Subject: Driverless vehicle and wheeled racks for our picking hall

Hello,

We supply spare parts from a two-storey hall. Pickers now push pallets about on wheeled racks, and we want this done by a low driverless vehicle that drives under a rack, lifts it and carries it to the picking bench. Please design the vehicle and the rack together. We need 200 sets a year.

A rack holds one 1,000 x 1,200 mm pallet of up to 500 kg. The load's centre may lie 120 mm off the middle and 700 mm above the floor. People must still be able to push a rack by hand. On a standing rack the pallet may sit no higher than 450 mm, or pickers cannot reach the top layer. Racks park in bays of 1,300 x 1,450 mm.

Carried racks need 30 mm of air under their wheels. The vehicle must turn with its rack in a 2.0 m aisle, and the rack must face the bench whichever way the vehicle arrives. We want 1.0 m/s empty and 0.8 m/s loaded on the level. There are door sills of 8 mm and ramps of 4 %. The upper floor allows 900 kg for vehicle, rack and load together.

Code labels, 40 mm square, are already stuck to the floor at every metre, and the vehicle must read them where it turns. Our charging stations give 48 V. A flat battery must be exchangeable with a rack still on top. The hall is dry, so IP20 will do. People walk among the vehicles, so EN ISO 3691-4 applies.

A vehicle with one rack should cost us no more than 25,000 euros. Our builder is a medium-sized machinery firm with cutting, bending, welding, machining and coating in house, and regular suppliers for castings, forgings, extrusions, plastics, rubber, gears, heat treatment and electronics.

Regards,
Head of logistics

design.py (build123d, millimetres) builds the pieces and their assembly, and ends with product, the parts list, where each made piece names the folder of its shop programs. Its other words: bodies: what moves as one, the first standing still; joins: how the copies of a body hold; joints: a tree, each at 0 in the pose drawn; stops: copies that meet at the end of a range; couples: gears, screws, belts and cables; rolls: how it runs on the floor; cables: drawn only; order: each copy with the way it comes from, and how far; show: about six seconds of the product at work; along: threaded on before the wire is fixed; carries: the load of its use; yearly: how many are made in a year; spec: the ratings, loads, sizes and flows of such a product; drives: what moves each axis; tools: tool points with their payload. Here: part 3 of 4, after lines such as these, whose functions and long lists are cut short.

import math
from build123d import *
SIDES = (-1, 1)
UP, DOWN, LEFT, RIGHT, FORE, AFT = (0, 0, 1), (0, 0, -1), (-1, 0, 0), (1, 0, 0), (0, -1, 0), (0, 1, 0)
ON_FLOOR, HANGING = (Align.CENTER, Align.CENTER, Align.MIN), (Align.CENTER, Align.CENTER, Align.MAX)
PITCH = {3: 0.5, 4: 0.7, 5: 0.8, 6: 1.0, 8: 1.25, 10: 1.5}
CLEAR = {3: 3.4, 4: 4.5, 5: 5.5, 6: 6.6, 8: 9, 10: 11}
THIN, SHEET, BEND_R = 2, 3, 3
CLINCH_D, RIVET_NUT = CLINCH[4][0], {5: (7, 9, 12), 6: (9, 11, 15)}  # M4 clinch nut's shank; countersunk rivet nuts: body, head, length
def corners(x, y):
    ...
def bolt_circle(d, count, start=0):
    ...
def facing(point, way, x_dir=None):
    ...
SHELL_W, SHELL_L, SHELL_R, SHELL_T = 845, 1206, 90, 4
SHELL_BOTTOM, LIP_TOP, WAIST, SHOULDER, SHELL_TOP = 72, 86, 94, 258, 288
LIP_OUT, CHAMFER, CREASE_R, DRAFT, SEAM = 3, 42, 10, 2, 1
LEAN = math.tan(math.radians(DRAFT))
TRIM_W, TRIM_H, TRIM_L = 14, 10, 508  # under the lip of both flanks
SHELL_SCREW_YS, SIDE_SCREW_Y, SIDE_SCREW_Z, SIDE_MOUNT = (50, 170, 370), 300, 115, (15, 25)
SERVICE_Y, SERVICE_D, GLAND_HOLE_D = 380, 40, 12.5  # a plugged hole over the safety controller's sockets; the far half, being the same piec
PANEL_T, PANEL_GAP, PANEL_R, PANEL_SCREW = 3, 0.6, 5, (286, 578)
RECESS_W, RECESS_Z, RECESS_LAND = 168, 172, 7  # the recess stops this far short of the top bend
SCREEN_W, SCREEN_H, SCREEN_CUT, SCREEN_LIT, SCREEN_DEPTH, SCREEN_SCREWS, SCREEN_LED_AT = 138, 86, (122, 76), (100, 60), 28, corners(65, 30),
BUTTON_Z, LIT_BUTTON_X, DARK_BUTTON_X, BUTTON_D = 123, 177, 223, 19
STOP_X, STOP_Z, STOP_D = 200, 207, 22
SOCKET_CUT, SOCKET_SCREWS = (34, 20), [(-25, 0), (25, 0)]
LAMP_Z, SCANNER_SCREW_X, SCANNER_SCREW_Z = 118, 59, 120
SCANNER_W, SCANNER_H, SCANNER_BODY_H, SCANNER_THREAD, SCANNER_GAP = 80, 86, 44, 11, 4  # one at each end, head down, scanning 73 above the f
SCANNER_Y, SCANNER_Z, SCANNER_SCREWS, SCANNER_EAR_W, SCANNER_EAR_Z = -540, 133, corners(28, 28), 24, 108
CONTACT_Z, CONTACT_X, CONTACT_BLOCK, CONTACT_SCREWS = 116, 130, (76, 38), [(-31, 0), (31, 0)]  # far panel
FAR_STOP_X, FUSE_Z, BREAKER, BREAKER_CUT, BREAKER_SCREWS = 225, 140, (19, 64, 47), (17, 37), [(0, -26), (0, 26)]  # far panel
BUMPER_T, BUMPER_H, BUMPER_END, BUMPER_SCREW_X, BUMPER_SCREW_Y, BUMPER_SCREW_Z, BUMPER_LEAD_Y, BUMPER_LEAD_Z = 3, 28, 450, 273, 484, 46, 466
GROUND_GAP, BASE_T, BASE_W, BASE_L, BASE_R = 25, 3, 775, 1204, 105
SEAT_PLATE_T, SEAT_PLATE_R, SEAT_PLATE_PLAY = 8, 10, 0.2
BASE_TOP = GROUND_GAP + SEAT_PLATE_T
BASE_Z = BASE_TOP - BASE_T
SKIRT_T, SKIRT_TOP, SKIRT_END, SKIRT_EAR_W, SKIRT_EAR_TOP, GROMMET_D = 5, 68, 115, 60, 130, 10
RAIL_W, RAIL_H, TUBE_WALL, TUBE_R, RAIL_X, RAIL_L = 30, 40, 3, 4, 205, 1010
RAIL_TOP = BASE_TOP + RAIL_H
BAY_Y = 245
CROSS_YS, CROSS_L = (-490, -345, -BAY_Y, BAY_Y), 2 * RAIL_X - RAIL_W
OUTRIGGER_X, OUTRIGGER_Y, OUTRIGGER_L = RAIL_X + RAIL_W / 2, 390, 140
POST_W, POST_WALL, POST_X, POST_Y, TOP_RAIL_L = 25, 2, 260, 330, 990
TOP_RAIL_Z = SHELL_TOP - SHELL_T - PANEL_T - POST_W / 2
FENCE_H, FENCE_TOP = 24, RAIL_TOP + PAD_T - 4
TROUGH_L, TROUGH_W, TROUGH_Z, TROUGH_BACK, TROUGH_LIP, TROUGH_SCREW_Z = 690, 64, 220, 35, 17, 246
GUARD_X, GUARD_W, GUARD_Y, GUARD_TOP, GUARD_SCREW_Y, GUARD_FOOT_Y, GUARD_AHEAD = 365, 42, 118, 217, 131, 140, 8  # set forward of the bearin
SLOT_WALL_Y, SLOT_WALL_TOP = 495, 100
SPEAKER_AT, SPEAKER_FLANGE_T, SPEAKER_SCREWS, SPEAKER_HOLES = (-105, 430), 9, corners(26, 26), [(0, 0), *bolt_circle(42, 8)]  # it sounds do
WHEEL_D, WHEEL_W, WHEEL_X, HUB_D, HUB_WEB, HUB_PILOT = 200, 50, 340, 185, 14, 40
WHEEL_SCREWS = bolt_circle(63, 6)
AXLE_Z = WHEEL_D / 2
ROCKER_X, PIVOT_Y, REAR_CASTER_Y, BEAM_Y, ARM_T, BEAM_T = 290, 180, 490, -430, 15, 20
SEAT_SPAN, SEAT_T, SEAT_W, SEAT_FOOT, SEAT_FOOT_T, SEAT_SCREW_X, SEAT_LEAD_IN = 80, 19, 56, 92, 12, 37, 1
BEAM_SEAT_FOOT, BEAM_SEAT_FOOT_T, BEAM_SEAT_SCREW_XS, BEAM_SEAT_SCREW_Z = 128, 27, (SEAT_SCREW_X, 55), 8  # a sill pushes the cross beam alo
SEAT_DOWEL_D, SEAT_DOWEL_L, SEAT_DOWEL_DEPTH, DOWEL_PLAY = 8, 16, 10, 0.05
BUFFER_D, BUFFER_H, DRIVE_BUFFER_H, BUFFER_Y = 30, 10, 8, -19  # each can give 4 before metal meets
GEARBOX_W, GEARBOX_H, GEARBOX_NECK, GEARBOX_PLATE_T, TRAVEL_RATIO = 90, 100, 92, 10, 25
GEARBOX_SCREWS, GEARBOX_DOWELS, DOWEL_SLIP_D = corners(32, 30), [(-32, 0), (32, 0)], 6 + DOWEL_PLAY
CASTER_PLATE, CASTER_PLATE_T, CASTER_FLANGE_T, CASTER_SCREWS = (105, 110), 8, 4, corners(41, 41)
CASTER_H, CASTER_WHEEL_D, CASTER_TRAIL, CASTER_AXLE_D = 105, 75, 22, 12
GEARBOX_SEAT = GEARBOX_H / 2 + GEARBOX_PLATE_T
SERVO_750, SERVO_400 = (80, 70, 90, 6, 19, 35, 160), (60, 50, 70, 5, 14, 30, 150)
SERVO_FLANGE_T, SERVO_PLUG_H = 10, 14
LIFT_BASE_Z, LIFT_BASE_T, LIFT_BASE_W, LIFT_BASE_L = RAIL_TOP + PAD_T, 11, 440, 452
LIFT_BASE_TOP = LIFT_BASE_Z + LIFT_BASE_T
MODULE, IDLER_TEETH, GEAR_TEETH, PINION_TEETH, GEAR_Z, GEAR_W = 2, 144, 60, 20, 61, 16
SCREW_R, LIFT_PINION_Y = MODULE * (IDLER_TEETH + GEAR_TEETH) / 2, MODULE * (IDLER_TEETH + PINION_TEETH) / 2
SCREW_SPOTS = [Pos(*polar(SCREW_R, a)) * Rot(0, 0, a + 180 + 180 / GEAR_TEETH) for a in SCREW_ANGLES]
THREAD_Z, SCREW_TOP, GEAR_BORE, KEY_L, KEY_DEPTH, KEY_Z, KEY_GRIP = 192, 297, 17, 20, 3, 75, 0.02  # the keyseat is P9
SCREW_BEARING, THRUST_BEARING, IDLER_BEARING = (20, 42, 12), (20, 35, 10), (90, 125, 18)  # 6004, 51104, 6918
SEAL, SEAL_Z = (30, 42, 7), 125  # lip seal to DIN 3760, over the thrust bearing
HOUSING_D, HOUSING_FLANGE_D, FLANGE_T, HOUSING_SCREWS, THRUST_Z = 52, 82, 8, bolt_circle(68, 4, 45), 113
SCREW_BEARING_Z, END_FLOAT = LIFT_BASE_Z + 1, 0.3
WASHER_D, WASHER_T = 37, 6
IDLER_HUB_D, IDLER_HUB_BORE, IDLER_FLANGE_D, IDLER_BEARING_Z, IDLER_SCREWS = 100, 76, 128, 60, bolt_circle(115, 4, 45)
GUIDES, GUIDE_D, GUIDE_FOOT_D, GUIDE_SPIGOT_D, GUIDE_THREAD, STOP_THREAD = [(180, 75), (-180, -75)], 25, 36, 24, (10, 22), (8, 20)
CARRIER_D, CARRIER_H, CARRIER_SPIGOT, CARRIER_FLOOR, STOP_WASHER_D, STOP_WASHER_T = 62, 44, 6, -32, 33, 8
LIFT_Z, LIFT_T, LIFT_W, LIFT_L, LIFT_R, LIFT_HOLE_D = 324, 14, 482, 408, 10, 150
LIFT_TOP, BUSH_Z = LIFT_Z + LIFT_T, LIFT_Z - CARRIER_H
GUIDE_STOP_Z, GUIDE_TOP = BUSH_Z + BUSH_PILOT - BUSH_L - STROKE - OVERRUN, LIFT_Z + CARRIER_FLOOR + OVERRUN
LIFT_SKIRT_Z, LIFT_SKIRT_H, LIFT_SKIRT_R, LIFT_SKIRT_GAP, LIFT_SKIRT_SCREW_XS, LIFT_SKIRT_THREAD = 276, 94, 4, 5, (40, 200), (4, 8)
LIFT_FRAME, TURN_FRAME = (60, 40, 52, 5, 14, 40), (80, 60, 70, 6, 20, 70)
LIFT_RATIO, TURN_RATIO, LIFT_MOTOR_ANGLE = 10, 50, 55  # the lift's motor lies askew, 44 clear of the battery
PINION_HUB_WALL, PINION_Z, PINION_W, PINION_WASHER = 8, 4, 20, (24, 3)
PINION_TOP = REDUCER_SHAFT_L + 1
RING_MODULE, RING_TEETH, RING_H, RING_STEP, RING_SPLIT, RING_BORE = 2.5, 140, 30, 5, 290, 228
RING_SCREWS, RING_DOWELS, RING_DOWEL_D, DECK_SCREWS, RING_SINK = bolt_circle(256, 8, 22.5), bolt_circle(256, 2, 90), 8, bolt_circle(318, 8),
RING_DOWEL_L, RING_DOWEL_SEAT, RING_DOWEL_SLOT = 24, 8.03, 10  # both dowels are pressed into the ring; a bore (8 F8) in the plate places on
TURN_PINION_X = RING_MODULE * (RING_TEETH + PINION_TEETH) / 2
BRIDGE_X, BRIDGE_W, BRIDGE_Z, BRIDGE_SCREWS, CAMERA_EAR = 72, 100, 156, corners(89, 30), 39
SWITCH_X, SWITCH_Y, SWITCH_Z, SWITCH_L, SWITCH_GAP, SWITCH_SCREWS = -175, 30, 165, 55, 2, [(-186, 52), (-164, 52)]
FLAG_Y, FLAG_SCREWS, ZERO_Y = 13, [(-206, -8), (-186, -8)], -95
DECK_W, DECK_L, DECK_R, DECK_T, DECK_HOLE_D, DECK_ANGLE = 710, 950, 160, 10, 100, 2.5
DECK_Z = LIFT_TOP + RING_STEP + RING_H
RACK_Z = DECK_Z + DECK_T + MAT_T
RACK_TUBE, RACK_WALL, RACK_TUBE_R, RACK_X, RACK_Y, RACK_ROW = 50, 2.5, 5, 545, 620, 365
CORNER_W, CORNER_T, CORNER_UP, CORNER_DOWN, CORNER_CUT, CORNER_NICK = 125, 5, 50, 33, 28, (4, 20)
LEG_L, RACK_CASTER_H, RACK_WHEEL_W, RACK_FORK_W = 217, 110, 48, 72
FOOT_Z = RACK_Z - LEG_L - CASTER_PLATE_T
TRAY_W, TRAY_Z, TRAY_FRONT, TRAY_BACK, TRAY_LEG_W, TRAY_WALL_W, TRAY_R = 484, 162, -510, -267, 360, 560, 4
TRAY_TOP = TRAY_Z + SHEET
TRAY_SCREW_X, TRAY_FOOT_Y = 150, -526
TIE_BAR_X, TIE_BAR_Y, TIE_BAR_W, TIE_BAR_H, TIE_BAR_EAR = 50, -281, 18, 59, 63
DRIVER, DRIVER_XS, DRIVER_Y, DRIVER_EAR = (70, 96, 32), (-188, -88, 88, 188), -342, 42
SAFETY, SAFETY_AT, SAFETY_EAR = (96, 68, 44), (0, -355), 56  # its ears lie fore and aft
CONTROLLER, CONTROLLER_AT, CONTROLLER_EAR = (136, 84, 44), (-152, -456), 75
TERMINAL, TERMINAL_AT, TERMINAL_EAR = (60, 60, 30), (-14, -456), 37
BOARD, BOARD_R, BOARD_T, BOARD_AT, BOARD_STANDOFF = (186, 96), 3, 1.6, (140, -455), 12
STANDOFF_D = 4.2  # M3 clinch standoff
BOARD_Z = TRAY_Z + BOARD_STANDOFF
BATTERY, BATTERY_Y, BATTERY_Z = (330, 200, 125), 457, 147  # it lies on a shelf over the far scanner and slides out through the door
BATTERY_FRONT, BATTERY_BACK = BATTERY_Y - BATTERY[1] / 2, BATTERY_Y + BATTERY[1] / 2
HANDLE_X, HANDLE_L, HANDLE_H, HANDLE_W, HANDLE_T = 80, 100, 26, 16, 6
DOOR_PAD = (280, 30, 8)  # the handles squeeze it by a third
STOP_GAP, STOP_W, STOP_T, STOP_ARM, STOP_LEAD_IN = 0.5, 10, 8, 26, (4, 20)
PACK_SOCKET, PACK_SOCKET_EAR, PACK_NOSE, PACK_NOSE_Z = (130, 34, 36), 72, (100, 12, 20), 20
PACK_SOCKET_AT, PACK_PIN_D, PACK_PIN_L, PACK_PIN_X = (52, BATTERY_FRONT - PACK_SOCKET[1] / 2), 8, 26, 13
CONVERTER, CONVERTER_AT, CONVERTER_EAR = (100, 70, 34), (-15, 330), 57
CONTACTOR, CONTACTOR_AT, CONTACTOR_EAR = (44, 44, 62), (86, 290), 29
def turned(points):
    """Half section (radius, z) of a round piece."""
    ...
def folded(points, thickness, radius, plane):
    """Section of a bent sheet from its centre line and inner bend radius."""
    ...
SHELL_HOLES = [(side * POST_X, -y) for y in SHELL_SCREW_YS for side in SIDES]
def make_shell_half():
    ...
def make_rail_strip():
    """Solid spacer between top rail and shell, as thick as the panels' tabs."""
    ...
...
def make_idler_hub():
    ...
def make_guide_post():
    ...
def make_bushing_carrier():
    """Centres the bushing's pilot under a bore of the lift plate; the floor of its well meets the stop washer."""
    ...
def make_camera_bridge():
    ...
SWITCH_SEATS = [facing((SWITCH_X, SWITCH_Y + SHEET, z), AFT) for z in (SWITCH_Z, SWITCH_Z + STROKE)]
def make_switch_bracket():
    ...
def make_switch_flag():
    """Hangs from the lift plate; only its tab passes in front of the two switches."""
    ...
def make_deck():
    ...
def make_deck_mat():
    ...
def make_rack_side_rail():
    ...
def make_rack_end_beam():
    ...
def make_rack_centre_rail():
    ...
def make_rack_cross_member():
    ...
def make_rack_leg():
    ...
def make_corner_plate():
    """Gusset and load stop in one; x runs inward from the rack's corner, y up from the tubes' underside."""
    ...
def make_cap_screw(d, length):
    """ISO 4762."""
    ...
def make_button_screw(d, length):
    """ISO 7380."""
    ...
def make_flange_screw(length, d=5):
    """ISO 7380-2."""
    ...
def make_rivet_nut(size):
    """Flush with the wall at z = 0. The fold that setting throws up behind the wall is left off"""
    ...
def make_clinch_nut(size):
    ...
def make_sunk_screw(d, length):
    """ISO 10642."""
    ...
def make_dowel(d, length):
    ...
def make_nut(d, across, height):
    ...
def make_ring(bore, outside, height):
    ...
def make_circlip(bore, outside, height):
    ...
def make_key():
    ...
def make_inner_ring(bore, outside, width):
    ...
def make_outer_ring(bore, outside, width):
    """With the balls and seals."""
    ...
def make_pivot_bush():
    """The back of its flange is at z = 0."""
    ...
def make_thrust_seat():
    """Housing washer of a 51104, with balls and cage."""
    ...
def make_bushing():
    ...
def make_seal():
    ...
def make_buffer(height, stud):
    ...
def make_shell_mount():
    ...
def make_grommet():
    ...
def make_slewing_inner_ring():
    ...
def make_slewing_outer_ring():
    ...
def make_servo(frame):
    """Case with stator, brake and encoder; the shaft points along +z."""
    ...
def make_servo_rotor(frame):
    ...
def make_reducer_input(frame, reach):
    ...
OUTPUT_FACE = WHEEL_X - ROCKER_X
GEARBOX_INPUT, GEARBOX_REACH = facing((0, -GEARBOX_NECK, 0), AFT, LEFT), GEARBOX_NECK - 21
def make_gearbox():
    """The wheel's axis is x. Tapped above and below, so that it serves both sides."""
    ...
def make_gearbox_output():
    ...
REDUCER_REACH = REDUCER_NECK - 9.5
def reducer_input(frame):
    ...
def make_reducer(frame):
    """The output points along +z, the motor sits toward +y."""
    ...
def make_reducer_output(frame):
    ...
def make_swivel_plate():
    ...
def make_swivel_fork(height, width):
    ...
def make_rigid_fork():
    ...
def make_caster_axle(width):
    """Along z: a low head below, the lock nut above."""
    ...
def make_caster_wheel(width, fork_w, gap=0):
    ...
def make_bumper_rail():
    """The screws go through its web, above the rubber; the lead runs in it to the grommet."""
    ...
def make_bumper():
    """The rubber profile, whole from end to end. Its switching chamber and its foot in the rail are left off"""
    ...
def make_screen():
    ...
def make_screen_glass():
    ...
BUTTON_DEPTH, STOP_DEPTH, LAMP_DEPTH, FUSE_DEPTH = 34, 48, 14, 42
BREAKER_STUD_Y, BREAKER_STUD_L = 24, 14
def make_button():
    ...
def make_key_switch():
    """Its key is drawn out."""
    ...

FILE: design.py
def make_stop_body():
    with BuildPart() as body:
        revolve(turned([(0, 4), (7, 4), (7, 9), (15, 9), (16, 2), (26, 2), (26, 0), (STOP_D / 2, 0), (STOP_D / 2, -16), (10, -16), (10, -STOP_DEPTH), (0, -STOP_DEPTH)]), Axis.Z)
    return body.part


def make_stop_head():
    with BuildPart() as head:
        with BuildSketch(Plane.XZ):
            with BuildLine():
                Polyline((20, 21), (20, 14), (7, 14), (7, 4), (0, 4), (0, 26))
                TangentArc((0, 26), (20, 21), tangent=(1, 0))
            make_face()
        revolve(axis=Axis.Z)
    return head.part


def make_main_switch():
    """Lever circuit breaker, screwed to the back of the panel."""
    with BuildPart() as switch:
        with Locations((0, 0, -PANEL_T)):
            Box(*BREAKER, align=HANGING)
            Box(BREAKER_CUT[0] - 1, BREAKER_CUT[1] - 1, PANEL_T + 2, align=ON_FLOOR)
            with Locations(*BREAKER_SCREWS):
                Cylinder(3 / 2, 7, align=HANGING, mode=Mode.SUBTRACT)
        with Locations(Pos(0, 0, -1) * Rot(-25, 0, 0)):
            Box(12, 6, 19, align=ON_FLOOR)
        with Locations(*[(0, side * BREAKER_STUD_Y, -PANEL_T - BREAKER[2]) for side in SIDES]):
            Cylinder(6 / 2, BREAKER_STUD_L, align=HANGING)
    return switch.part


def make_fuse_holder():
    """Its cap unscrews from outside, with the fuse."""
    with BuildPart() as holder:
        revolve(turned([(0, 13), (6.5, 13), (7.5, 12), (7.5, 3), (9, 3), (9, 0), (6, 0), (6, -14), (5.5, -14), (5.5, -FUSE_DEPTH), (0, -FUSE_DEPTH)]), Axis.Z)
    return holder.part


def make_status_lamp():
    with BuildPart() as lamp:
        with BuildSketch():
            RectangleRounded(35, 16, 4)
        extrude(amount=3)
        chamfer(lamp.edges().group_by(Axis.Z)[-1], 1)
        Cylinder(12 / 2, LAMP_DEPTH, align=HANGING)
    return lamp.part


def make_charging_socket():
    with BuildPart() as socket:
        with BuildSketch() as flange:
            Polygon((-31, -4), (-16, -15), (16, -15), (31, -4), (31, 4), (16, 15), (-16, 15), (-31, 4), align=None)
            fillet(flange.vertices(), 5)
            with Locations(*SOCKET_SCREWS):
                Circle(CLEAR[3] / 2, mode=Mode.SUBTRACT)
        extrude(amount=3)
        Box(SOCKET_CUT[0] - 0.6, SOCKET_CUT[1] - 0.6, 26, align=HANGING)
        with BuildSketch(Plane.XY.offset(3)):
            SlotOverall(29, 15)
            with Locations((-6, 0), (6, 0)):
                Circle(2.5, mode=Mode.SUBTRACT)
        extrude(amount=-14, mode=Mode.SUBTRACT)
    return socket.part


CONTACT_T, CONTACT_SIZE, CONTACT_BOSS, CONTACT_STUD = 7, (44, 30), 6, 16


def make_contact_block():
    with BuildPart() as block:
        with BuildSketch():
            RectangleRounded(*CONTACT_BLOCK, 5)
            with Locations(*CONTACT_SCREWS):
                Circle(CLEAR[4] / 2, mode=Mode.SUBTRACT)
        extrude(amount=CONTACT_T)
        Cylinder(19 / 2, CONTACT_BOSS, align=HANGING)
        Hole(6.2 / 2)
    return block.part


def make_contact_plate():
    with BuildPart() as plate:
        with BuildSketch(Plane.XY.offset(CONTACT_T)):
            RectangleRounded(*CONTACT_SIZE, 3)
        extrude(amount=4)
        with Locations((0, 0, CONTACT_T)):
            Cylinder(6 / 2, CONTACT_T + CONTACT_STUD, align=HANGING)
    return plate.part


def make_speaker():
    with BuildPart() as speaker:
        with BuildSketch():
            RectangleRounded(64, 64, 6)
            with Locations(*SPEAKER_SCREWS):
                Circle(CLEAR[4] / 2, mode=Mode.SUBTRACT)
        extrude(amount=-SPEAKER_FLANGE_T)
        revolve(turned([(0, -SPEAKER_FLANGE_T), (27, -SPEAKER_FLANGE_T), (16, -16), (16, -24), (0, -24)]), Axis.Z)
        revolve(turned([(0, 0), (26, 0), (8, -8), (0, -6)]), Axis.Z, mode=Mode.SUBTRACT)
    return speaker.part


def make_antenna():
    with BuildPart() as puck:
        revolve(turned([(0, 12), (19, 12), (24, 7), (24, 0), (6, 0), (6, -14), (0, -14)]), Axis.Z)
    return puck.part


def make_blind_plug():
    with BuildPart() as plug:
        r = SERVICE_D / 2
        revolve(turned([(0, 3), (r + 2, 3), (r + 4, 1), (r + 4, 0), (r, 0), (r, -8), (r - 1, -10), (r - 3, -10), (r - 3, 0), (0, 0)]), Axis.Z)
    return plug.part


def make_flank_trim():
    """Its tongue is stuck to the inside of the shell's lip, whose lower inner edge is the y axis."""
    with BuildPart() as trim:
        with BuildSketch(Plane.XZ) as section:
            Polygon((SHELL_T - TRIM_W, -TRIM_H), (SHELL_T, -TRIM_H), (SHELL_T, 0), (0, 0), (-TRIM_H * LEAN, TRIM_H), (-2.5, TRIM_H), (-2.5, 0), (SHELL_T - TRIM_W, 0), align=None)
            fillet(section.vertices().group_by(Axis.Y)[0], 3)
        extrude(amount=TRIM_L / 2, both=True)
    return trim.part


def make_scanner():
    """Hangs head down from z = 0; its beam leaves the window 60 below."""
    with BuildPart() as scanner:
        with BuildSketch():
            RectangleRounded(SCANNER_W, SCANNER_W, 8)
        extrude(amount=-SCANNER_BODY_H)
        revolve(turned([(0, -SCANNER_BODY_H), (33, -SCANNER_BODY_H), (28, 3 - SCANNER_H), (25, -SCANNER_H), (0, -SCANNER_H)]), Axis.Z)
        with Locations(*SCANNER_SCREWS):
            Cylinder(5 / 2, SCANNER_THREAD, align=HANGING, mode=Mode.SUBTRACT)
    return scanner.part


def make_switch():
    """M12 x 1 inductive switch; it senses toward -z from its face at z = 0."""
    with BuildPart() as switch:
        revolve(turned([(0, 0), (5.5, 0), (6, 0.5), (6, SWITCH_L - 8), (4, SWITCH_L - 8), (4, SWITCH_L), (0, SWITCH_L)]), Axis.Z)
    return switch.part


EAR_T = 3

def boxed_unit(size, ear):
    """A case on a foot with two ears."""
    with BuildPart() as unit:
        with BuildSketch():
            RectangleRounded(2 * ear + 14, min(size[1], 30), 4)
            with Locations((-ear, 0), (ear, 0)):
                Circle(CLEAR[4] / 2, mode=Mode.SUBTRACT)
        extrude(amount=EAR_T)
        with BuildSketch():
            RectangleRounded(*size[:2], 4)
        extrude(amount=size[2])
        chamfer(unit.edges().group_by(Axis.Z)[-1], 1.5)
    return unit.part


CAMERA, PLUG_H = (60, 60, 36), 8


def make_camera():
    with BuildPart() as camera:
        add(boxed_unit(CAMERA, CAMERA_EAR))
        with Locations((0, 0, CAMERA[2])):
            Cylinder(11, 10, align=ON_FLOOR)
            with PolarLocations(21, 8):
                Cylinder(3, 2, align=ON_FLOOR)
    return camera.part


def with_plugs(size, ear, plugs, width=12):
    """A boxed unit whose keyed sockets stand on its lid."""
    with BuildPart() as unit:
        add(boxed_unit(size, ear))
        with Locations((0, 0, size[2])), Locations(*plugs):
            Box(width, 10, PLUG_H, align=ON_FLOOR)
    return unit.part


DRIVER_PLUGS = {"supply": (-22, -36), "speed": (0, -36), "control": (22, -36), "motor": (-18, 36), "encoder": (18, 36)}
CONTROLLER_PLUGS = {name: (x, y) for y, row in ((-30, ("board", "screen", "front scanner", "rear scanner")), (30, ("antenna", "up camera", "down camera", "speaker"))) for x, name in zip((48, 16, -16, -48), row)}
TERMINAL_PLUGS = {**{f"driver {k}": (x, 20) for k, x in enumerate((-21, -7, 7, 21))}, "plus": (-12, -20), "minus": (12, -20), "precharge": (21, 0)}
SAFETY_PLUGS = {name: (x, y) for y, row in ((-36, ("turn speed", "front scanner", "outputs")), (-12, ("left speed", "front stop", "inputs")), (12, ("rear stop", None, "right speed")), (36, ("rear bumper", "front bumper", "rear scanner")))
                for x, name in zip((-22, 0, 22), row) if name}
CONVERTER_PLUGS, CONTACTOR_PLUGS = {"plus": (30, -22), "minus": (-30, -22), "out": (0, -22)}, {"in": (11, 12), "out": (11, -12), "coil": (-11, -12)}
PACK_PLUGS = {"dock minus": (-52, 8), "socket": (-52, -8), "converter": (-26, -8), "plus": (0, 8), "minus": (26, -8), "data": (52, -8), "dock plus": (52, 8)}
# JST sockets of the safety board: reference, series, pins, x and y of the middle. Only sockets with the same pin-out take the same plug.
BOARD_PLUGS = {"supply": ("J1", "VH", 3, 80, 41), "controller": ("J2", "XH", 6, -76, -41), **{f"driver {k}": (f"J{3 + k}", "XH", 8, x, 41) for k, x in enumerate((-77, -52, -27, -2))}, "outputs": ("J7", "XH", 10, 26, 41),
               "contactor": ("J8", "PH", 4, 50, 41), "precharge": ("J9", "VH", 2, 64, 41), "battery": ("J10", "XH", 5, 78, -41), "low": ("J11", "XH", 3, -9, -41), "high": ("J12", "XH", 3, 9, -41), "zero": ("J13", "XH", 3, 62, -41),
               "key": ("J14", "PH", 3, -59, -41), "red": ("J15", "XH", 4, -42, -41), "lamp": ("J16", "XH", 2, -24, -41), "green": ("J17", "XH", 4, 28, -41), "reset": ("J18", "PH", 2, 45, -41), "inputs": ("J19", "XH", 9, -62, 26)}


def make_driver():
    with BuildPart() as driver:
        add(with_plugs(DRIVER, DRIVER_EAR, DRIVER_PLUGS.values(), 18))
        with Locations((0, 0, DRIVER[2])), GridLocations(8, 0, 8, 1):
            Box(2, 46, PLUG_H, align=ON_FLOOR)
    return driver.part


def make_safety_controller():
    return with_plugs(SAFETY, SAFETY_EAR, [(y, -x) for x, y in SAFETY_PLUGS.values()], 16)


def pack_pins(x, y):
    """The two power pins of a socket whose nose begins there."""
    return [facing((x + side * PACK_PIN_X, y, PACK_NOSE_Z), AFT) for side in SIDES]


def make_pack_pin():
    with BuildPart() as pin:
        Cylinder(PACK_PIN_D / 2, PACK_PIN_L, align=ON_FLOOR)
        chamfer(pin.edges().sort_by(Axis.Z)[-1], 2)
    return pin.part


def make_battery():
    """Its handles look aft; its poles lie sunk in the front face, out of a finger's reach."""
    with BuildPart() as pack:
        Box(*BATTERY, align=ON_FLOOR)
        fillet(pack.edges().filter_by(Axis.Z), 6)
        with Locations((PACK_SOCKET_AT[0], -BATTERY[1] / 2, PACK_NOSE_Z)):
            Box(PACK_NOSE[0] + 2 * STOP_GAP, PACK_NOSE[1] + 1, PACK_NOSE[2] + 1, align=(Align.CENTER, Align.MIN, Align.CENTER), mode=Mode.SUBTRACT)
        with Locations(*pack_pins(PACK_SOCKET_AT[0], -BATTERY[1] / 2)):
            Cylinder(PACK_PIN_D / 2, PACK_PIN_L + 1, align=ON_FLOOR, mode=Mode.SUBTRACT)
        x, face = (HANDLE_L + HANDLE_T) / 2, BATTERY[1] / 2
        grip = face + HANDLE_H + HANDLE_T / 2
        for side in SIDES:
            extrude(folded([(-x, face), (-x, grip), (x, grip), (x, face)], HANDLE_T, 8, Plane((side * HANDLE_X, 0, BATTERY[2] / 2))), HANDLE_W / 2, both=True)
    return pack.part


def make_pack_socket():
    """The pack slides on to its nose, in which the contacts float. Those for charge and CAN are left off"""
    with BuildPart() as socket:
        add(with_plugs(PACK_SOCKET, PACK_SOCKET_EAR, PACK_PLUGS.values(), 16))
        with Locations((0, PACK_SOCKET[1] / 2, PACK_NOSE_Z)):
            Box(*PACK_NOSE, align=(Align.CENTER, Align.MIN, Align.CENTER))
        chamfer(socket.edges().group_by(Axis.Y)[-1], 2.5)
        with Locations(*pack_pins(0, PACK_SOCKET[1] / 2)):
            Cylinder(PACK_PIN_D / 2, PACK_PIN_L, align=ON_FLOOR, mode=Mode.SUBTRACT)
    return socket.part


# ================================================================ places

def spots(points, z, way=UP):
    return [facing((x, y, z), way) for x, y in points]


def on(place, points, z=0, flip=False):
    return [place * Pos(x, y, z) * Rot(180 * flip, 0, 0) for x, y in points]


ENDS = [Location(), FAR_END]
ALONG_Y, ALONG_Z, ACROSS = Rot(0, 0, 90), Rot(0, 90, 0), Rot(0, 90, 0)
GEARBOXES = [Pos(side * ROCKER_X, 0, AXLE_Z) * Rot(0, 90 - side * 90, 0) for side in SIDES]
OUTPUTS = [box * ACROSS for box in GEARBOXES]
TRAVEL_MOTORS = [Pos(side * ROCKER_X, 0, AXLE_Z) * GEARBOX_INPUT for side in SIDES]
CASTER_TOPS = [Pos(x, y, CASTER_H) for x, y in CASTERS]
CASTER_FORK_W, CASTER_WHEEL_W = 66, 54
CASTER_AXLES = [Pos(x, y + CASTER_TRAIL, CASTER_WHEEL_D / 2) * ACROSS for x, y in CASTERS]
LIFT_SHAFT, TURN_REDUCER = facing((0, LIFT_PINION_Y, LIFT_BASE_TOP), DOWN, LEFT), facing((TURN_PINION_X, 0, LIFT_Z), UP, LEFT)
LIFT_REDUCER = LIFT_SHAFT * Rot(0, 0, -LIFT_MOTOR_ANGLE)
LIFT_MOTOR, TURN_MOTOR = LIFT_REDUCER * reducer_input(LIFT_FRAME) * Rot(0, 0, 180), TURN_REDUCER * reducer_input(TURN_FRAME)
PINIONS = [LIFT_SHAFT * Rot(0, 0, 180 / PINION_TEETH), TURN_REDUCER * Rot(0, 0, (180 - DECK_ANGLE * RING_TEETH) / PINION_TEETH)]
WASHERS = [*spots(SCREW_XY, GEAR_Z, DOWN), PINIONS[1] * Pos(0, 0, PINION_TOP)]
CAMERAS = [facing((0, 0, BRIDGE_Z), DOWN, RIGHT), facing((0, 0, BRIDGE_Z + SHEET), UP, AFT)]
SWITCHES = [*[seat * Pos(0, 0, FLAG_Y + SWITCH_GAP - SWITCH_Y - SHEET) for seat in SWITCH_SEATS], facing((0, ZERO_Y, DECK_Z - 6 - SWITCH_GAP), DOWN)]
TURNED = Rot(0, 0, DECK_ANGLE)
RACK = TURNED * Pos(0, 0, RACK_Z + RACK_TUBE / 2)
RACK_LEGS = corners(RACK_X, RACK_Y)
RACK_FEET = on(TURNED, RACK_LEGS, FOOT_Z)
RACK_AXLES = [foot * Pos(0, CASTER_TRAIL * (k > 1), CASTER_WHEEL_D / 2 - RACK_CASTER_H) * Rot(0, -90 * SIDES[k % 2], 0) for k, foot in enumerate(RACK_FEET)]
RACK_EDGE_X, RACK_EDGE_Y = RACK_X + RACK_TUBE / 2, RACK_Y + RACK_TUBE / 2
CORNER_PLATES = [*[TURNED * facing((sx * (RACK_EDGE_X + CORNER_T), sy * (RACK_EDGE_Y + CORNER_T / 2), RACK_Z), (0, sx, 0), (-sx, 0, 0)) for sx, sy in corners(1, 1)],
                 *[TURNED * facing((sx * (RACK_EDGE_X + CORNER_T / 2), sy * RACK_EDGE_Y, RACK_Z), (-sy, 0, 0), (0, -sy, 0)) for sx, sy in corners(1, 1)]]
TROUGHS = [end * Pos(POST_X + POST_W / 2, 0, TROUGH_Z) for end in ENDS]
BUFFERS = spots([*ears((0, OUTRIGGER_Y), ROCKER_X), *ears((0, BEAM_Y), RAIL_X)], RAIL_TOP)
FENCES = [end * facing((x, y, FENCE_TOP - FENCE_H / 2), way, along) for x, y, way, along in ((RAIL_X + RAIL_W / 2, 0, RIGHT, AFT), (0, BAY_Y - RAIL_W / 2, FORE, RIGHT)) for end in ENDS]
TROUGH_SEATS = [trough * facing((0, side * POST_Y, TROUGH_SCREW_Z - TROUGH_Z), RIGHT) for trough in TROUGHS for side in SIDES]
TUBE_NUTS = [*[p for end in ENDS for p in on(end, SHELL_HOLES, TOP_RAIL_Z + POST_W / 2)], *spots(SHELF_SCREWS, RAIL_TOP), *spots(ears((0, -BAY_Y), TRAY_SCREW_X), RAIL_TOP), *TROUGH_SEATS]
SIDE_SCREW_OUT = SHELL_W / 2 - (SIDE_SCREW_Z - 11.8 / 2 - WAIST) * LEAN - BASE_W / 2 - SKIRT_T
LIP_X = SHELL_W / 2 + LIP_OUT + (LIP_TOP - SHELL_BOTTOM) * LEAN - SHELL_T
TRIMS = [end * Pos(side * LIP_X, -TRIM_L / 2 - SEAM, SHELL_BOTTOM) * ENDS[side < 0] for end in ENDS for side in SIDES]
BUTTONS = [on_panel(x, BUTTON_Z) for x in BUTTON_XS]
STOPS, CONTACTS = [ON_STOP, FAR_END * ON_FAR_STOP], [FAR_END * place for place in ON_CONTACTS]
MAIN_SWITCH, FUSE, ANTENNA, SPEAKER = FAR_END * ON_BREAKER, FAR_END * ON_FUSE, FAR_END * ON_ANTENNA, facing((*SPEAKER_AT, BASE_TOP), DOWN)
BEHIND = Pos(0, 0, -PANEL_T) * Rot(180, 0, 0)
CLINCH_NUTS = [*spots(TRAY_UNIT_SCREWS, TRAY_Z, DOWN), *[p for camera in CAMERAS for p in on(camera, ears((0, 0), CAMERA_EAR), -SHEET, True)],
               *[end * ear * BEHIND * Pos(0, 0, SHEET) for end in ENDS for ear in SCANNER_EARS], *[FAR_END * place * BEHIND for place in PANEL_NUTS], *spots(PACK_SOCKET_SCREWS, BATTERY_Z - SHEET, DOWN),
               *spots(BASE_NUTS[4], BASE_Z, DOWN)]
DRIVERS = [Pos(x, DRIVER_Y, TRAY_TOP) for x in DRIVER_XS]
servo_screws = lambda motors, frame: [p for motor in motors for p in on(motor, bolt_circle(frame[2], 4, 45), -SERVO_FLANGE_T, True)]


def copies(piece, places):
    return [place * piece for place in places]


if __name__ == "__main__":
    assembly = Compound(children=[
        Pos(0, 0, BASE_Z) * make_base_plate(),  # Base plate
        *copies(make_drive_plate(), [Pos(0, 0, BASE_TOP - SEAT_PLATE_T / 2) * Rot(0, turn, 0) for turn in (180, 0)]),  # Drive plate
        Pos(0, 0, BASE_TOP - SEAT_PLATE_T / 2) * make_beam_plate(),  # Beam plate
        *copies(make_rail(), [Pos(side * RAIL_X, 0, RAIL_TOP - RAIL_H / 2) * ALONG_Y for side in SIDES]),  # Rail
        *copies(make_cross_tube(), [Pos(0, y, RAIL_TOP - RAIL_H / 2) for y in CROSS_YS if y != -BAY_Y]),  # Cross tube
        Pos(0, -BAY_Y, RAIL_TOP - RAIL_H / 2) * make_tray_tube(),  # Tray tube
        *copies(make_outrigger(), [Pos(0, OUTRIGGER_Y, RAIL_TOP - RAIL_H / 2) * end * Pos(OUTRIGGER_X + OUTRIGGER_L / 2, 0) for end in ENDS[::-1]]),  # Outrigger
        *copies(make_post(), [Pos(x, y, BASE_TOP) * ENDS[x < 0] for x, y in corners(POST_X, POST_Y)]),  # Post
        *copies(make_top_rail(), [Pos(side * POST_X, 0, TOP_RAIL_Z) * ALONG_Y for side in SIDES]),  # Top rail
        *copies(make_lift_pad(), on(Location(), PADS, RAIL_TOP)),  # Lift pad
        facing((0, SLOT_WALL_Y, (BASE_TOP + SLOT_WALL_TOP) / 2), FORE, RIGHT) * make_slot_wall(),  # Slot wall
        *copies(make_skirt(), ENDS),  # Skirt
        *copies(make_gear_fence(), FENCES),  # Gear fence
        *copies(make_rivet_nut(5), TUBE_NUTS),  # Rivet nut
        *copies(make_rivet_nut(6), BUFFERS),  # Buffer rivet nut
        *copies(make_clinch_nut(4), CLINCH_NUTS),  # Clinch nut
        *copies(make_clinch_nut(5), spots(BASE_NUTS[5], BASE_Z, DOWN)),  # Base clinch nut
        *copies(make_clinch_nut(3), on(ON_SOCKET, SOCKET_SCREWS, -PANEL_T, True)),  # Socket clinch nut
        *copies(make_shell_mount(), [end * ear for end in ENDS for ear in SKIRT_EARS]),  # Shell mount
        *copies(make_grommet(), [end * BUMPER_LEAD for end in ENDS]),  # Grommet
        *copies(make_buffer(BUFFER_H, 18), BUFFERS),  # Buffer
        *copies(make_buffer(DRIVE_BUFFER_H, SEAT_PLATE_T), spots(DRIVE_BUFFERS, BASE_TOP)),  # Drive buffer
        Pos(0, 0, BASE_TOP) * make_camera_well(),  # Camera well
        *copies(make_dowel(SEAT_DOWEL_D, SEAT_DOWEL_L), spots(SEAT_DOWELS, GROUND_GAP)),  # Seat dowel
        *copies(make_rocker(), PIVOTS[:2]),  # Rocker
        PIVOTS[2] * make_cross_beam(),  # Cross beam
        *copies(make_gearbox_plate(), on(Location(), ears((0, 0), ROCKER_X), AXLE_Z + GEARBOX_H / 2)),  # Gearbox plate
        *copies(make_caster_plate(), CASTER_TOPS),  # Caster plate
        *copies(make_pivot_boss(), BOSSES),  # Pivot boss
        *copies(make_pivot_pin(), BOSSES),  # Pivot pin
        *copies(make_pivot_bush(), SEATS),  # Pivot bush
        *copies(make_bearing_seat(), ROCKER_SEATS),  # Bearing seat
        *copies(make_cap_screw(8, 20), spots(SEAT_SCREWS, BASE_TOP + SEAT_FOOT_T)),  # Seat screw
        *copies(make_beam_seat(), BEAM_SEATS),  # Beam seat
        *copies(make_cap_screw(8, 35), spots(BEAM_SEAT_SCREWS, BASE_TOP + BEAM_SEAT_FOOT_T)),  # Beam seat screw
        *copies(make_gearbox(), GEARBOXES),  # Gearbox
        *copies(make_gearbox_output(), OUTPUTS),  # Gearbox output
        *copies(make_reducer_input(SERVO_750, GEARBOX_REACH), TRAVEL_MOTORS),  # Gearbox input
        *copies(make_dowel(6, 16), [p for side in SIDES for p in on(Pos(side * ROCKER_X, 0, AXLE_Z), GEARBOX_DOWELS, GEARBOX_H / 2 - 8)]),  # Gearbox dowel
        *copies(make_cap_screw(10, 25), [p for side in SIDES for p in on(Pos(side * ROCKER_X, 0, AXLE_Z), GEARBOX_SCREWS, GEARBOX_SEAT)]),  # Gearbox screw
        *copies(make_servo(SERVO_750), TRAVEL_MOTORS),  # Travel motor
        *copies(make_servo_rotor(SERVO_750), TRAVEL_MOTORS),  # Travel rotor
        *copies(make_cap_screw(6, 20), servo_screws(TRAVEL_MOTORS, SERVO_750)),  # Travel motor screw
        *copies(make_wheel_hub(), [out * Pos(0, 0, OUTPUT_FACE) for out in OUTPUTS]),  # Wheel hub
        *copies(make_wheel_tread(), [out * Pos(0, 0, OUTPUT_FACE) for out in OUTPUTS]),  # Wheel tread
        *copies(make_cap_screw(8, 25), [p for out in OUTPUTS for p in on(out, WHEEL_SCREWS, OUTPUT_FACE + HUB_WEB)]),  # Wheel screw
        *copies(make_swivel_plate(), CASTER_TOPS),  # Caster top
        *copies(make_swivel_fork(CASTER_H, CASTER_FORK_W), CASTER_TOPS),  # Caster fork
        *copies(make_caster_axle(CASTER_FORK_W), CASTER_AXLES),  # Caster axle
        *copies(make_caster_wheel(CASTER_WHEEL_W, CASTER_FORK_W, 4), CASTER_AXLES),  # Caster wheel
        *copies(make_cap_screw(8, 12), [p for top in CASTER_TOPS + RACK_FEET for p in on(top, CASTER_SCREWS, -CASTER_FLANGE_T, True)]),  # Caster screw
        *copies(make_wheel_guard(), on(Location(), ears((0, -GUARD_AHEAD), GUARD_X), BASE_TOP)),  # Wheel guard
        *copies(make_flange_screw(10), spots(GUARD_SCREWS, BASE_TOP + THIN)),  # Guard screw
        *copies(make_cable_trough(), TROUGHS),  # Cable trough
        *copies(make_flange_screw(16), [seat * Pos(0, 0, THIN) for seat in TROUGH_SEATS]),  # Trough screw
        Pos(0, 0, LIFT_BASE_Z) * make_lift_base(),  # Lift base
        *copies(make_cap_screw(10, 25), spots(PADS, LIFT_BASE_TOP)),  # Lift base screw
        *copies(make_screw_housing(), SCREW_SPOTS),  # Screw housing
        *copies(make_cap_screw(6, 16), spots(LIFT_BASE_THREADS[6], LIFT_BASE_TOP + FLANGE_T)),  # Flange screw
        *copies(make_inner_ring(*SCREW_BEARING), spots(SCREW_XY, SCREW_BEARING_Z)),  # Screw bearing inner ring
        *copies(make_outer_ring(*SCREW_BEARING), spots(SCREW_XY, SCREW_BEARING_Z)),  # Screw bearing outer ring
        *copies(make_thrust_seat(), spots(SCREW_XY, THRUST_Z)),  # Thrust bearing seat
        *copies(make_ring(*THRUST_BEARING[:2], 3), spots(SCREW_XY, SCREW_COLLAR_Z - 3)),  # Thrust bearing washer
        *copies(make_seal(), spots(SCREW_XY, SEAL_Z)),  # Screw seal
        *copies(make_lift_screw(), SCREW_SPOTS),  # Lift screw
        *copies(make_key(), [spot * Pos(GEAR_BORE / 2 - KEY_DEPTH, 0, KEY_Z) for spot in SCREW_SPOTS]),  # Key
        *copies(make_screw_gear(), SCREW_SPOTS),  # Screw gear
        *copies(make_end_washer(), WASHERS),  # End washer
        *copies(make_sunk_screw(6, 20), [washer * Pos(0, 0, WASHER_T - 0.08) for washer in WASHERS]),  # End screw
        Location() * make_idler_hub(),  # Idler hub
        Pos(0, 0, IDLER_BEARING_Z) * make_inner_ring(*IDLER_BEARING),  # Idler bearing inner ring
        Pos(0, 0, IDLER_BEARING_Z) * make_outer_ring(*IDLER_BEARING),  # Idler bearing outer ring
        Location() * make_idler_gear(),  # Idler gear
        Pos(0, 0, IDLER_BEARING_Z - BORE_CLIP[1]) * make_circlip(BORE_CLIP[0] - 7, *BORE_CLIP),  # Bore circlip
        Pos(0, 0, IDLER_BEARING_Z - SHAFT_CLIP[1]) * make_circlip(SHAFT_CLIP[0], SHAFT_CLIP[0] + 7, SHAFT_CLIP[1]),  # Shaft circlip
        *copies(make_guide_post(), on(Location(), GUIDES)),  # Guide post
        *copies(make_post_washer(), spots(GUIDES, LIFT_BASE_Z, DOWN)),  # Post washer
        *copies(make_cap_screw(GUIDE_THREAD[0], 25), spots(GUIDES, LIFT_BASE_Z - WASHER_T, DOWN)),  # Post screw
        LIFT_REDUCER * make_reducer(LIFT_FRAME),  # Lift reducer
        PINIONS[0] * make_reducer_output(LIFT_FRAME),  # Lift reducer output
        LIFT_MOTOR * make_reducer_input(SERVO_400, REDUCER_REACH),  # Lift reducer input
        TURN_REDUCER * make_reducer(TURN_FRAME),  # Turn reducer
        PINIONS[1] * make_reducer_output(TURN_FRAME),  # Turn reducer output
        TURN_MOTOR * make_reducer_input(SERVO_400, REDUCER_REACH),  # Turn reducer input
        *copies(make_cap_screw(5, 20), spots(LIFT_REDUCER_HOLES, LIFT_BASE_Z, DOWN)),  # Lift reducer screw
        *copies(make_button_screw(6, 25), spots(TURN_REDUCER_HOLES, LIFT_TOP)),  # Turn reducer screw
        *copies(make_servo(SERVO_400), [LIFT_MOTOR, TURN_MOTOR]),  # Deck motor
        *copies(make_servo_rotor(SERVO_400), [LIFT_MOTOR, TURN_MOTOR]),  # Deck rotor
        *copies(make_cap_screw(5, 20), servo_screws([LIFT_MOTOR, TURN_MOTOR], SERVO_400)),  # Deck motor screw
        PINIONS[0] * make_lift_pinion(),  # Lift pinion
        PINIONS[1] * make_turn_pinion(),  # Turn pinion
        PINIONS[0] * Pos(0, 0, PINION_TOP) * make_pinion_washer(),  # Pinion washer
        PINIONS[0] * Pos(0, 0, PINION_TOP + PINION_WASHER[1]) * make_button_screw(5, 16),  # Pinion screw
        Pos(0, 0, LIFT_BASE_TOP) * make_camera_bridge(),  # Camera bridge
        *copies(make_camera(), CAMERAS),  # Camera
        *copies(make_cap_screw(4, 8), [p for camera in CAMERAS for p in on(camera, ears((0, 0), CAMERA_EAR), EAR_T)]),  # Camera screw
        Location() * make_switch_bracket(),  # Switch bracket
        *copies(make_flange_screw(12), spots(LIFT_BASE_THREADS[5], LIFT_BASE_TOP + SHEET)),  # Bracket screw
        *copies(make_switch(), SWITCHES),  # Proximity switch
        *copies(make_nut(12, 18, 6), [*SWITCH_SEATS, facing((0, ZERO_Y, LIFT_Z), DOWN)]),  # Switch nut
        *copies(make_lift_nut(), [spot * Pos(0, 0, LIFT_Z) for spot in SCREW_SPOTS]),  # Lift nut
        Pos(0, 0, LIFT_Z) * make_lift_plate(),  # Lift plate
        *copies(make_flange_screw(25, 6), spots(NUT_HOLES, LIFT_TOP)),  # Nut screw
        *copies(make_bushing_carrier(), on(Location(), GUIDES, LIFT_Z)),  # Bushing carrier
        *copies(make_bushing(), on(Location(), GUIDES, BUSH_Z)),  # Linear bushing
        *copies(make_cap_screw(5, 60), spots(BUSH_HOLES, BUSH_Z - FLANGE_T, DOWN)),  # Bushing screw
        *copies(make_stop_washer(), spots(GUIDES, GUIDE_TOP)),  # Stop washer
        *copies(make_sunk_screw(STOP_THREAD[0], 25), spots(GUIDES, GUIDE_TOP + STOP_WASHER_T - 0.04)),  # Stop screw
        Pos(0, 0, LIFT_Z) * make_switch_flag(),  # Switch flag
        *copies(make_cap_screw(4, 12), spots(FLAG_SCREWS, LIFT_Z - SHEET, DOWN)),  # Flag screw
        *copies(make_dowel(RING_DOWEL_D, RING_DOWEL_L), spots(RING_DOWELS, LIFT_TOP - RING_DOWEL_L / 2)),  # Ring dowel
        Pos(0, 0, LIFT_TOP) * make_slewing_inner_ring(),  # Slewing inner ring
        TURNED * Pos(0, 0, LIFT_TOP) * make_slewing_outer_ring(),  # Slewing outer ring
        *copies(make_cap_screw(8, 35), spots(RING_SCREWS, LIFT_TOP + RING_H - RING_SINK)),  # Ring screw
        *copies(make_lift_skirt(), [Pos(0, 0, LIFT_Z) * end for end in ENDS]),  # Lift skirt
        *copies(make_button_screw(LIFT_SKIRT_THREAD[0], 8), [Pos(0, 0, LIFT_Z) * place * Pos(0, 0, THIN) for place in LIFT_EDGE_THREADS]),  # Lift skirt screw

        TURNED * Pos(0, 0, DECK_Z) * make_deck(),  # Deck
        TURNED * Pos(0, 0, DECK_Z + DECK_T) * make_deck_mat(),  # Deck mat
        *copies(make_sunk_screw(8, 25), on(TURNED, DECK_SCREWS, DECK_Z + DECK_T - 0.04)),  # Deck screw
        TURNED * facing((0, ZERO_Y, DECK_Z), DOWN) * make_cap_screw(6, 10),  # Zero screw
        Location() * make_tray(),  # Tray
        *copies(make_flange_screw(10), [Pos(*point) for point in TRAY_SCREWS[:2]]),  # Tray screw
        *copies(make_flange_screw(16), [Pos(*point) for point in TRAY_SCREWS[2:]]),  # Tray tube screw
        Pos(0, TIE_BAR_Y, TRAY_TOP) * make_tie_bar(),  # Tie bar
        *copies(make_driver(), DRIVERS),  # Servo driver
        Pos(*SAFETY_AT, TRAY_TOP) * ALONG_Y * make_safety_controller(),  # Safety controller
        Pos(*CONTROLLER_AT, TRAY_TOP) * with_plugs(CONTROLLER, CONTROLLER_EAR, CONTROLLER_PLUGS.values(), 18),  # Controller
        Pos(*TERMINAL_AT, TRAY_TOP) * with_plugs(TERMINAL, TERMINAL_EAR, TERMINAL_PLUGS.values()),  # Terminal block
        Pos(*CONVERTER_AT, BASE_TOP) * with_plugs(CONVERTER, CONVERTER_EAR, CONVERTER_PLUGS.values()),  # Converter
        Pos(*CONTACTOR_AT, BASE_TOP) * with_plugs(CONTACTOR, CONTACTOR_EAR, CONTACTOR_PLUGS.values()),  # Contactor
        Pos(*PACK_SOCKET_AT, BATTERY_Z) * make_pack_socket(),  # Pack socket
        *copies(make_pack_pin(), [Pos(0, 0, BATTERY_Z) * pin for pin in pack_pins(PACK_SOCKET_AT[0], BATTERY_FRONT)]),  # Pack contact
        *copies(make_cap_screw(4, 8), [*spots(TRAY_UNIT_SCREWS, TRAY_TOP + EAR_T), *spots(FLOOR_UNIT_SCREWS, BASE_TOP + EAR_T), *spots(PACK_SOCKET_SCREWS, BATTERY_Z + EAR_T)]),  # Unit screw
        *copies(make_ring(3, STANDOFF_D, BOARD_STANDOFF), spots(BOARD_POSTS, TRAY_Z)),  # Board standoff
        Pos(*BOARD_AT, BOARD_Z) * make_safety_board(),  # Safety board
        *copies(make_cap_screw(3, 8), spots(BOARD_POSTS, BOARD_Z + BOARD_T)),  # Board screw
        Pos(0, 0, RAIL_TOP) * make_battery_shelf(),  # Battery shelf
        *copies(make_battery_stop(), [Pos(0, BATTERY_Y, BATTERY_Z + STOP_T / 2) * Rot(0, turn, 0) for turn in (0, 180)]),  # Battery stop
        *copies(make_flange_screw(16), spots(SHELF_SCREWS, RAIL_TOP + SHEET)),  # Shelf screw
        Pos(0, BATTERY_Y, BATTERY_Z) * make_battery(),  # Battery
        FAR_END * make_battery_door(),  # Battery door
        FAR_END * on_panel(0, BATTERY_Z + BATTERY[2] / 2) * Pos(0, 0, -DOOR_PAD[2]) * make_door_pad(),  # Door pad
        *copies(make_button_screw(4, 8), [FAR_END * place * Pos(0, 0, THIN) for place in ON_DOOR_SCREWS]),  # Door screw
        Location() * make_front_panel(),  # Front panel
        ON_SCREEN * make_screen_plate(),  # Screen plate
        *copies(make_screen_cheek(), [Pos(side * (RECESS_W - THIN) / 2, 0, 0) for side in SIDES]),  # Screen cheek
        FAR_END * make_rear_panel(),  # Rear panel
        *copies(make_flange_screw(10), spots(PANEL_SCREWS, BASE_TOP + PANEL_T)),  # Panel screw
        ON_SCREEN * make_screen(),  # Touch screen
        ON_SCREEN * make_screen_glass(),  # Screen glass
        *copies(make_cap_screw(3, 6), on(ON_SCREEN, SCREEN_SCREWS, -THIN, True)),  # Screen screw
        BUTTONS[0] * make_key_switch(),  # Key switch
        BUTTONS[3] * make_button(),  # Dark button
        BUTTONS[1] * make_button(),  # Red button
        BUTTONS[2] * make_button(),  # Green button
        *copies(make_nut(BUTTON_D, 23, 4), [button * BEHIND for button in BUTTONS]),  # Button nut
        *copies(make_stop_body(), STOPS),  # Stop button
        *copies(make_stop_head(), STOPS),  # Stop button head
        MAIN_SWITCH * make_main_switch(),  # Main switch
        *copies(make_button_screw(3, 8), on(MAIN_SWITCH, BREAKER_SCREWS)),  # Main switch screw
        FUSE * make_fuse_holder(),  # Fuse holder
        *copies(make_nut(STOP_D, 28, 6), [place * BEHIND for place in STOPS]),  # Collar nut
        on_panel(0, LAMP_Z) * make_status_lamp(),  # Status lamp
        *copies(make_nut(12, 18, 6), [place * BEHIND for place in (on_panel(0, LAMP_Z), ANTENNA, FUSE)]),  # Thin nut
        ON_SOCKET * make_charging_socket(),  # Charging socket
        *copies(make_button_screw(3, 8), on(ON_SOCKET, SOCKET_SCREWS, 3)),  # Socket screw
        *copies(make_scanner_bracket(), ENDS),  # Scanner bracket
        *copies(make_button_screw(4, 8), [end * ear for end in ENDS for ear in SCANNER_EARS]),  # Scanner bracket screw
        *copies(make_scanner(), [end * Pos(0, SCANNER_Y, SCANNER_Z) for end in ENDS]),  # Laser scanner
        *copies(make_flange_screw(12), [p for end in ENDS for p in on(end * Pos(0, SCANNER_Y), SCANNER_SCREWS, SCANNER_Z + SHEET)]),  # Scanner screw
        *copies(make_contact_block(), CONTACTS),  # Contact block
        *copies(make_contact_plate(), CONTACTS),  # Contact plate
        *copies(make_nut(6, 10, 5.2), [p for contact in CONTACTS for p in on(contact, [(0, 0)], -CONTACT_BOSS, True)]),  # Contact nut
        *copies(make_button_screw(4, 12), [p for contact in CONTACTS for p in on(contact, CONTACT_SCREWS, CONTACT_T)]),  # Contact screw
        SPEAKER * make_speaker(),  # Speaker
        *copies(make_cap_screw(4, 16), spots(SPEAKER_THREADS, BASE_TOP + SPEAKER_FLANGE_T)),  # Speaker screw
        *copies(make_bumper_rail(), ENDS),  # Bumper rail
        *copies(make_bumper(), ENDS),  # Bumper
        *copies(make_button_screw(5, 8), [end * screw * Pos(0, 0, BUMPER_T) for end in ENDS for screw in BUMPER_SCREWS]),  # Bumper screw
        *copies(make_rail_strip(), on(Location(), ears((0, 0), POST_X), TOP_RAIL_Z + POST_W / 2)),  # Rail strip
        *copies(make_shell_half(), ENDS),  # Shell half
        *copies(make_flank_trim(), TRIMS),  # Flank trim
        *copies(make_flange_screw(20), [p for end in ENDS for p in on(end, SHELL_HOLES, SHELL_TOP)]),  # Shell screw
        *copies(make_flange_screw(10), [end * ear * Pos(0, 0, SIDE_SCREW_OUT) for end in ENDS for ear in SKIRT_EARS]),  # Side screw
        ANTENNA * make_antenna(),  # Antenna
        *copies(make_blind_plug(), [end * Pos(0, -SERVICE_Y, SHELL_TOP) for end in ENDS]),  # Blind plug
        *copies(make_rack_side_rail(), [RACK * Pos(side * RACK_X, 0) * ALONG_Y for side in SIDES]),  # Rack side rail
        *copies(make_rack_end_beam(), [RACK * Pos(0, side * RACK_Y) for side in SIDES]),  # Rack end beam
        RACK * ALONG_Y * make_rack_centre_rail(),  # Rack centre rail
        *copies(make_rack_cross_member(), [RACK * Pos(side * RACK_X / 2, y) for y in (-RACK_ROW, 0, RACK_ROW) for side in SIDES]),  # Rack cross member
        *copies(make_rack_leg(), [p * ALONG_Z for p in on(TURNED, RACK_LEGS, RACK_Z - LEG_L / 2)]),  # Rack leg
        *copies(make_corner_plate(), CORNER_PLATES),  # Corner plate
        *copies(make_caster_plate(), RACK_FEET),  # Foot plate
        *copies(make_rigid_fork(), RACK_FEET[:2]),  # Rigid caster fork
        *copies(make_caster_axle(RACK_FORK_W), RACK_AXLES[:2]),  # Rigid caster axle
        *copies(make_caster_wheel(RACK_WHEEL_W, RACK_FORK_W), RACK_AXLES[:2]),  # Rigid caster wheel
        *copies(make_swivel_plate(), RACK_FEET[2:]),  # Swivel caster top
        *copies(make_swivel_fork(RACK_CASTER_H, RACK_FORK_W), RACK_FEET[2:]),  # Swivel caster fork
        *copies(make_caster_axle(RACK_FORK_W), RACK_AXLES[2:]),  # Swivel caster axle
        *copies(make_caster_wheel(RACK_WHEEL_W, RACK_FORK_W), RACK_AXLES[2:]),  # Swivel caster wheel
    ])


# ================================================================ the product: pieces

YELLOW, CHARCOAL, BLACK, ZINC, BLACKENED = "#ecd028 paint", "#3b3b44 paint", "#1d1d21 paint", "zinc steel", "blackened steel"
S235, S355, C45, AL_PLATE, AL_SHEET = "mild steel S235", "structural steel S355", "steel C45", "aluminium 6061-T6", "aluminium 5052-H32"


def some(piece, *numbers):
    return [f"{piece}-{k}" for k in numbers]


def run(piece, last, first=1):
    return some(piece, *range(first, last + 1))


def each(pieces, *numbers):
    return [copy for piece in pieces for copy in some(piece, *numbers or [1])]


def made(material, finish, *pieces, **more):
    return {piece: {"folder": piece.lower().replace(" ", "_"), "material": material, "finish": finish, **more} for piece in pieces}


def bought(name, grams, finish, material="steel", **more):
    return {"bought": name, "grams": grams, "finish": finish, "material": material, **more}


def standard(sizes):
    return {piece: {"bought": size} for size, pieces in sizes.items() for piece in pieces}


def threads(d, places, depth, male=False, pitch=None):
    """Threads that run from each place that far along its -z."""
    return [{"male": male, "d": d, "pitch": pitch or PITCH[d], "from": tuple(p.position), "to": tuple((p * Pos(0, 0, -depth)).position)} for p in places]


def motor_threads(place, frame):
    return threads(frame[3], on(place, bolt_circle(frame[2], 4, 45), flip=True), 14)


HERE = Location()
GEARBOX, LIFT_GEARBOX, TURN_GEARBOX = "right-angle gearbox 25:1, 90 frame, flange output on taper roller bearings", "right-angle planetary reducer 10:1, 60 frame, 20 N m", "right-angle planetary reducer 50:1, 80 frame, 110 N m, taper roller bearings for 3 kN radial"
DRAWER_SOCKET = "blind-mate drawer socket 60 V 125 A, floating contacts for power, charge and CAN"
SAFETY_EDGE = "safety edge 30 x 15 on a formed rail, 8k2, trips after 3 mm, 18 mm overtravel"
MOTOR_750, MOTOR_400 = "servo motor 48 V 750 W 3000 rpm, 24 V holding brake 2.4 N m for 200 J a stop, SIL 2 sin/cos encoder", "servo motor 48 V 400 W 3000 rpm, 24 V holding brake, SIL 2 sin/cos encoder"
TWIN, RIGID, SWIVEL = "twin-wheel swivel castor 75 mm, polyurethane, 250 kg", "fixed castor 75 x 48, polyurethane, 200 kg", "swivel castor 75 x 48, polyurethane, 200 kg"
SLEWING, THRUST, STOP_BUTTON, SCREEN, DOCK = "sealed slewing bearing, outer gear module 2.5 x 140", "thrust ball bearing 51104", "emergency stop button 22 mm, 2 NC, twist release", "touch screen 4.3 inch 24 V 3 W, M3 brass inserts", "charging contact plate 60 V 30 A"
button = lambda name, finish: bought(f"push button 19 mm 24 V, {name}", 25, finish, "PC", threads=threads(BUTTON_D, [HERE], 18, True, 1))

pieces = {
    **made(S235, BLACK, "Base plate", "Drive plate", "Beam plate", "Rail", "Cross tube", "Tray tube", "Outrigger", "Post", "Top rail", "Lift pad", "Battery stop", "Skirt", "Gear fence", "Gearbox plate", "Caster plate", "Camera well", "Battery shelf", "Slot wall"),
    **made(AL_SHEET, BLACK, "Wheel guard", "Lift skirt", "Tray"),
    **made(AL_SHEET, "aluminium", "Cable trough"),
    **made(S355, BLACK, "Rocker", "Cross beam", "Pivot boss"),
    **made(S235, ZINC, "Bearing seat", "Beam seat", "Tie bar", "Lift base", "Camera bridge", "Switch bracket", "Switch flag", "Scanner bracket"),
    **made(AL_PLATE, "aluminium", "Lift plate", threads=threads(12, [Pos(0, ZERO_Y, LIFT_T)], LIFT_T, pitch=1)),
    **made(AL_SHEET, CHARCOAL, "Front panel", "Rear panel", "Battery door", "Screen plate", "Screen cheek"),
    **made(S235, YELLOW, "Rack side rail", "Rack end beam", "Rack centre rail", "Rack cross member", "Rack leg", "Corner plate"),
    "Foot plate": {"folder": "caster_plate", "material": S235, "finish": YELLOW},
    **made(AL_PLATE, YELLOW, "Deck"),
    **made("ABS", YELLOW, "Shell half"),
    **made("rubber NBR", "#3a2e28 rubber", "Deck mat"),
    **made("ABS", "black plastic", "Rail strip"),
    **made("foam", "black rubber", "Door pad"),
    **made("alloy steel 42CrMo4", BLACKENED, "Pivot pin"),
    **made(C45, BLACKENED, "Screw housing", "Bushing carrier", "Idler hub", "Screw gear", "Idler gear"),
    **made(C45, "steel", "Lift screw", "Guide post"),
    **made("case-hardening steel 16MnCr5", BLACKENED, "Lift pinion", "Turn pinion"),
    **made(S235, ZINC, "End washer", "Stop washer", "Post washer", "Pinion washer"),
    **made("phosphor bronze", "bronze", "Lift nut"),
    **made(AL_PLATE, "aluminium", "Wheel hub"),
    **made("TPU", "#d2601e plastic", "Wheel tread"),
    **made("FR4", "green", "Safety board"),
    **standard({
        "ISO4762 M3x6": ["Screen screw"], "ISO4762 M3x8": ["Board screw"], "ISO4762 M4x8": ["Camera screw", "Unit screw"], "ISO4762 M4x12": ["Flag screw"], "ISO4762 M4x16": ["Speaker screw"],
        "ISO4762 M5x20": ["Lift reducer screw", "Deck motor screw"], "ISO4762 M5x60": ["Bushing screw"],
        "ISO4762 M6x10": ["Zero screw"], "ISO4762 M6x16": ["Flange screw"], "ISO4762 M6x20": ["Travel motor screw"],
        "ISO4762 M8x12": ["Caster screw"], "ISO4762 M8x20": ["Seat screw"], "ISO4762 M8x25": ["Wheel screw"], "ISO4762 M8x35": ["Ring screw", "Beam seat screw"], "ISO4762 M10x25": ["Gearbox screw", "Lift base screw", "Post screw"],
        "ISO7380 M3x8": ["Socket screw", "Main switch screw"], "ISO7380 M4x8": ["Scanner bracket screw", "Lift skirt screw", "Door screw"], "ISO7380 M4x12": ["Contact screw"],
        "ISO7380 M5x8": ["Bumper screw"], "ISO7380 M5x16": ["Pinion screw"], "ISO7380 M6x25": ["Turn reducer screw"],
        "ISO10642 M6x20": ["End screw"], "ISO10642 M8x25": ["Deck screw", "Stop screw"], "ISO2338 6x16": ["Gearbox dowel"], "ISO2338 8x16": ["Seat dowel"], "ISO2338 8x24": ["Ring dowel"], "ISO4032 M6": ["Contact nut"], "ISO4035 M12x1": ["Switch nut", "Thin nut"],
        "CLINCH M3": ["Socket clinch nut"], "CLINCH M4": ["Clinch nut"], "CLINCH M5": ["Base clinch nut"], "STANDOFF M3x12": ["Board standoff"],
        "BEARING 6004": ["Screw bearing inner ring", "Screw bearing outer ring"],
    }),
    **{piece: bought(f"flanged button head screw ISO 7380-2 M5 x {length}", round(1.3 + 0.13 * length, 1), BLACKENED, threads=threads(5, [HERE], length, True))
       for length, names in {10: ("Guard screw", "Tray screw", "Panel screw", "Side screw"), 12: ("Bracket screw", "Scanner screw"), 16: ("Trough screw", "Tray tube screw", "Shelf screw"), 20: ("Shell screw",)}.items() for piece in names},
    "Nut screw": bought("flanged button head screw ISO 7380-2 M6 x 25", 6.5, BLACKENED, threads=threads(6, [HERE], 25, True)),
    **{piece: bought(f"steel rivet nut M{size}, countersunk, grip 1.5 to 4", grams, ZINC, threads=threads(size, [Pos(0, 0, size + 1 - RIVET_NUT[size][2])], size + 1)) for piece, size, grams in (("Rivet nut", 5, 2), ("Buffer rivet nut", 6, 4))},
    "Idler bearing inner ring": bought("ball bearing 6918-2RS C3, 90 x 125 x 18", 230, "steel"),
    "Idler bearing outer ring": bought("ball bearing 6918-2RS C3, 90 x 125 x 18", 340, "steel"),
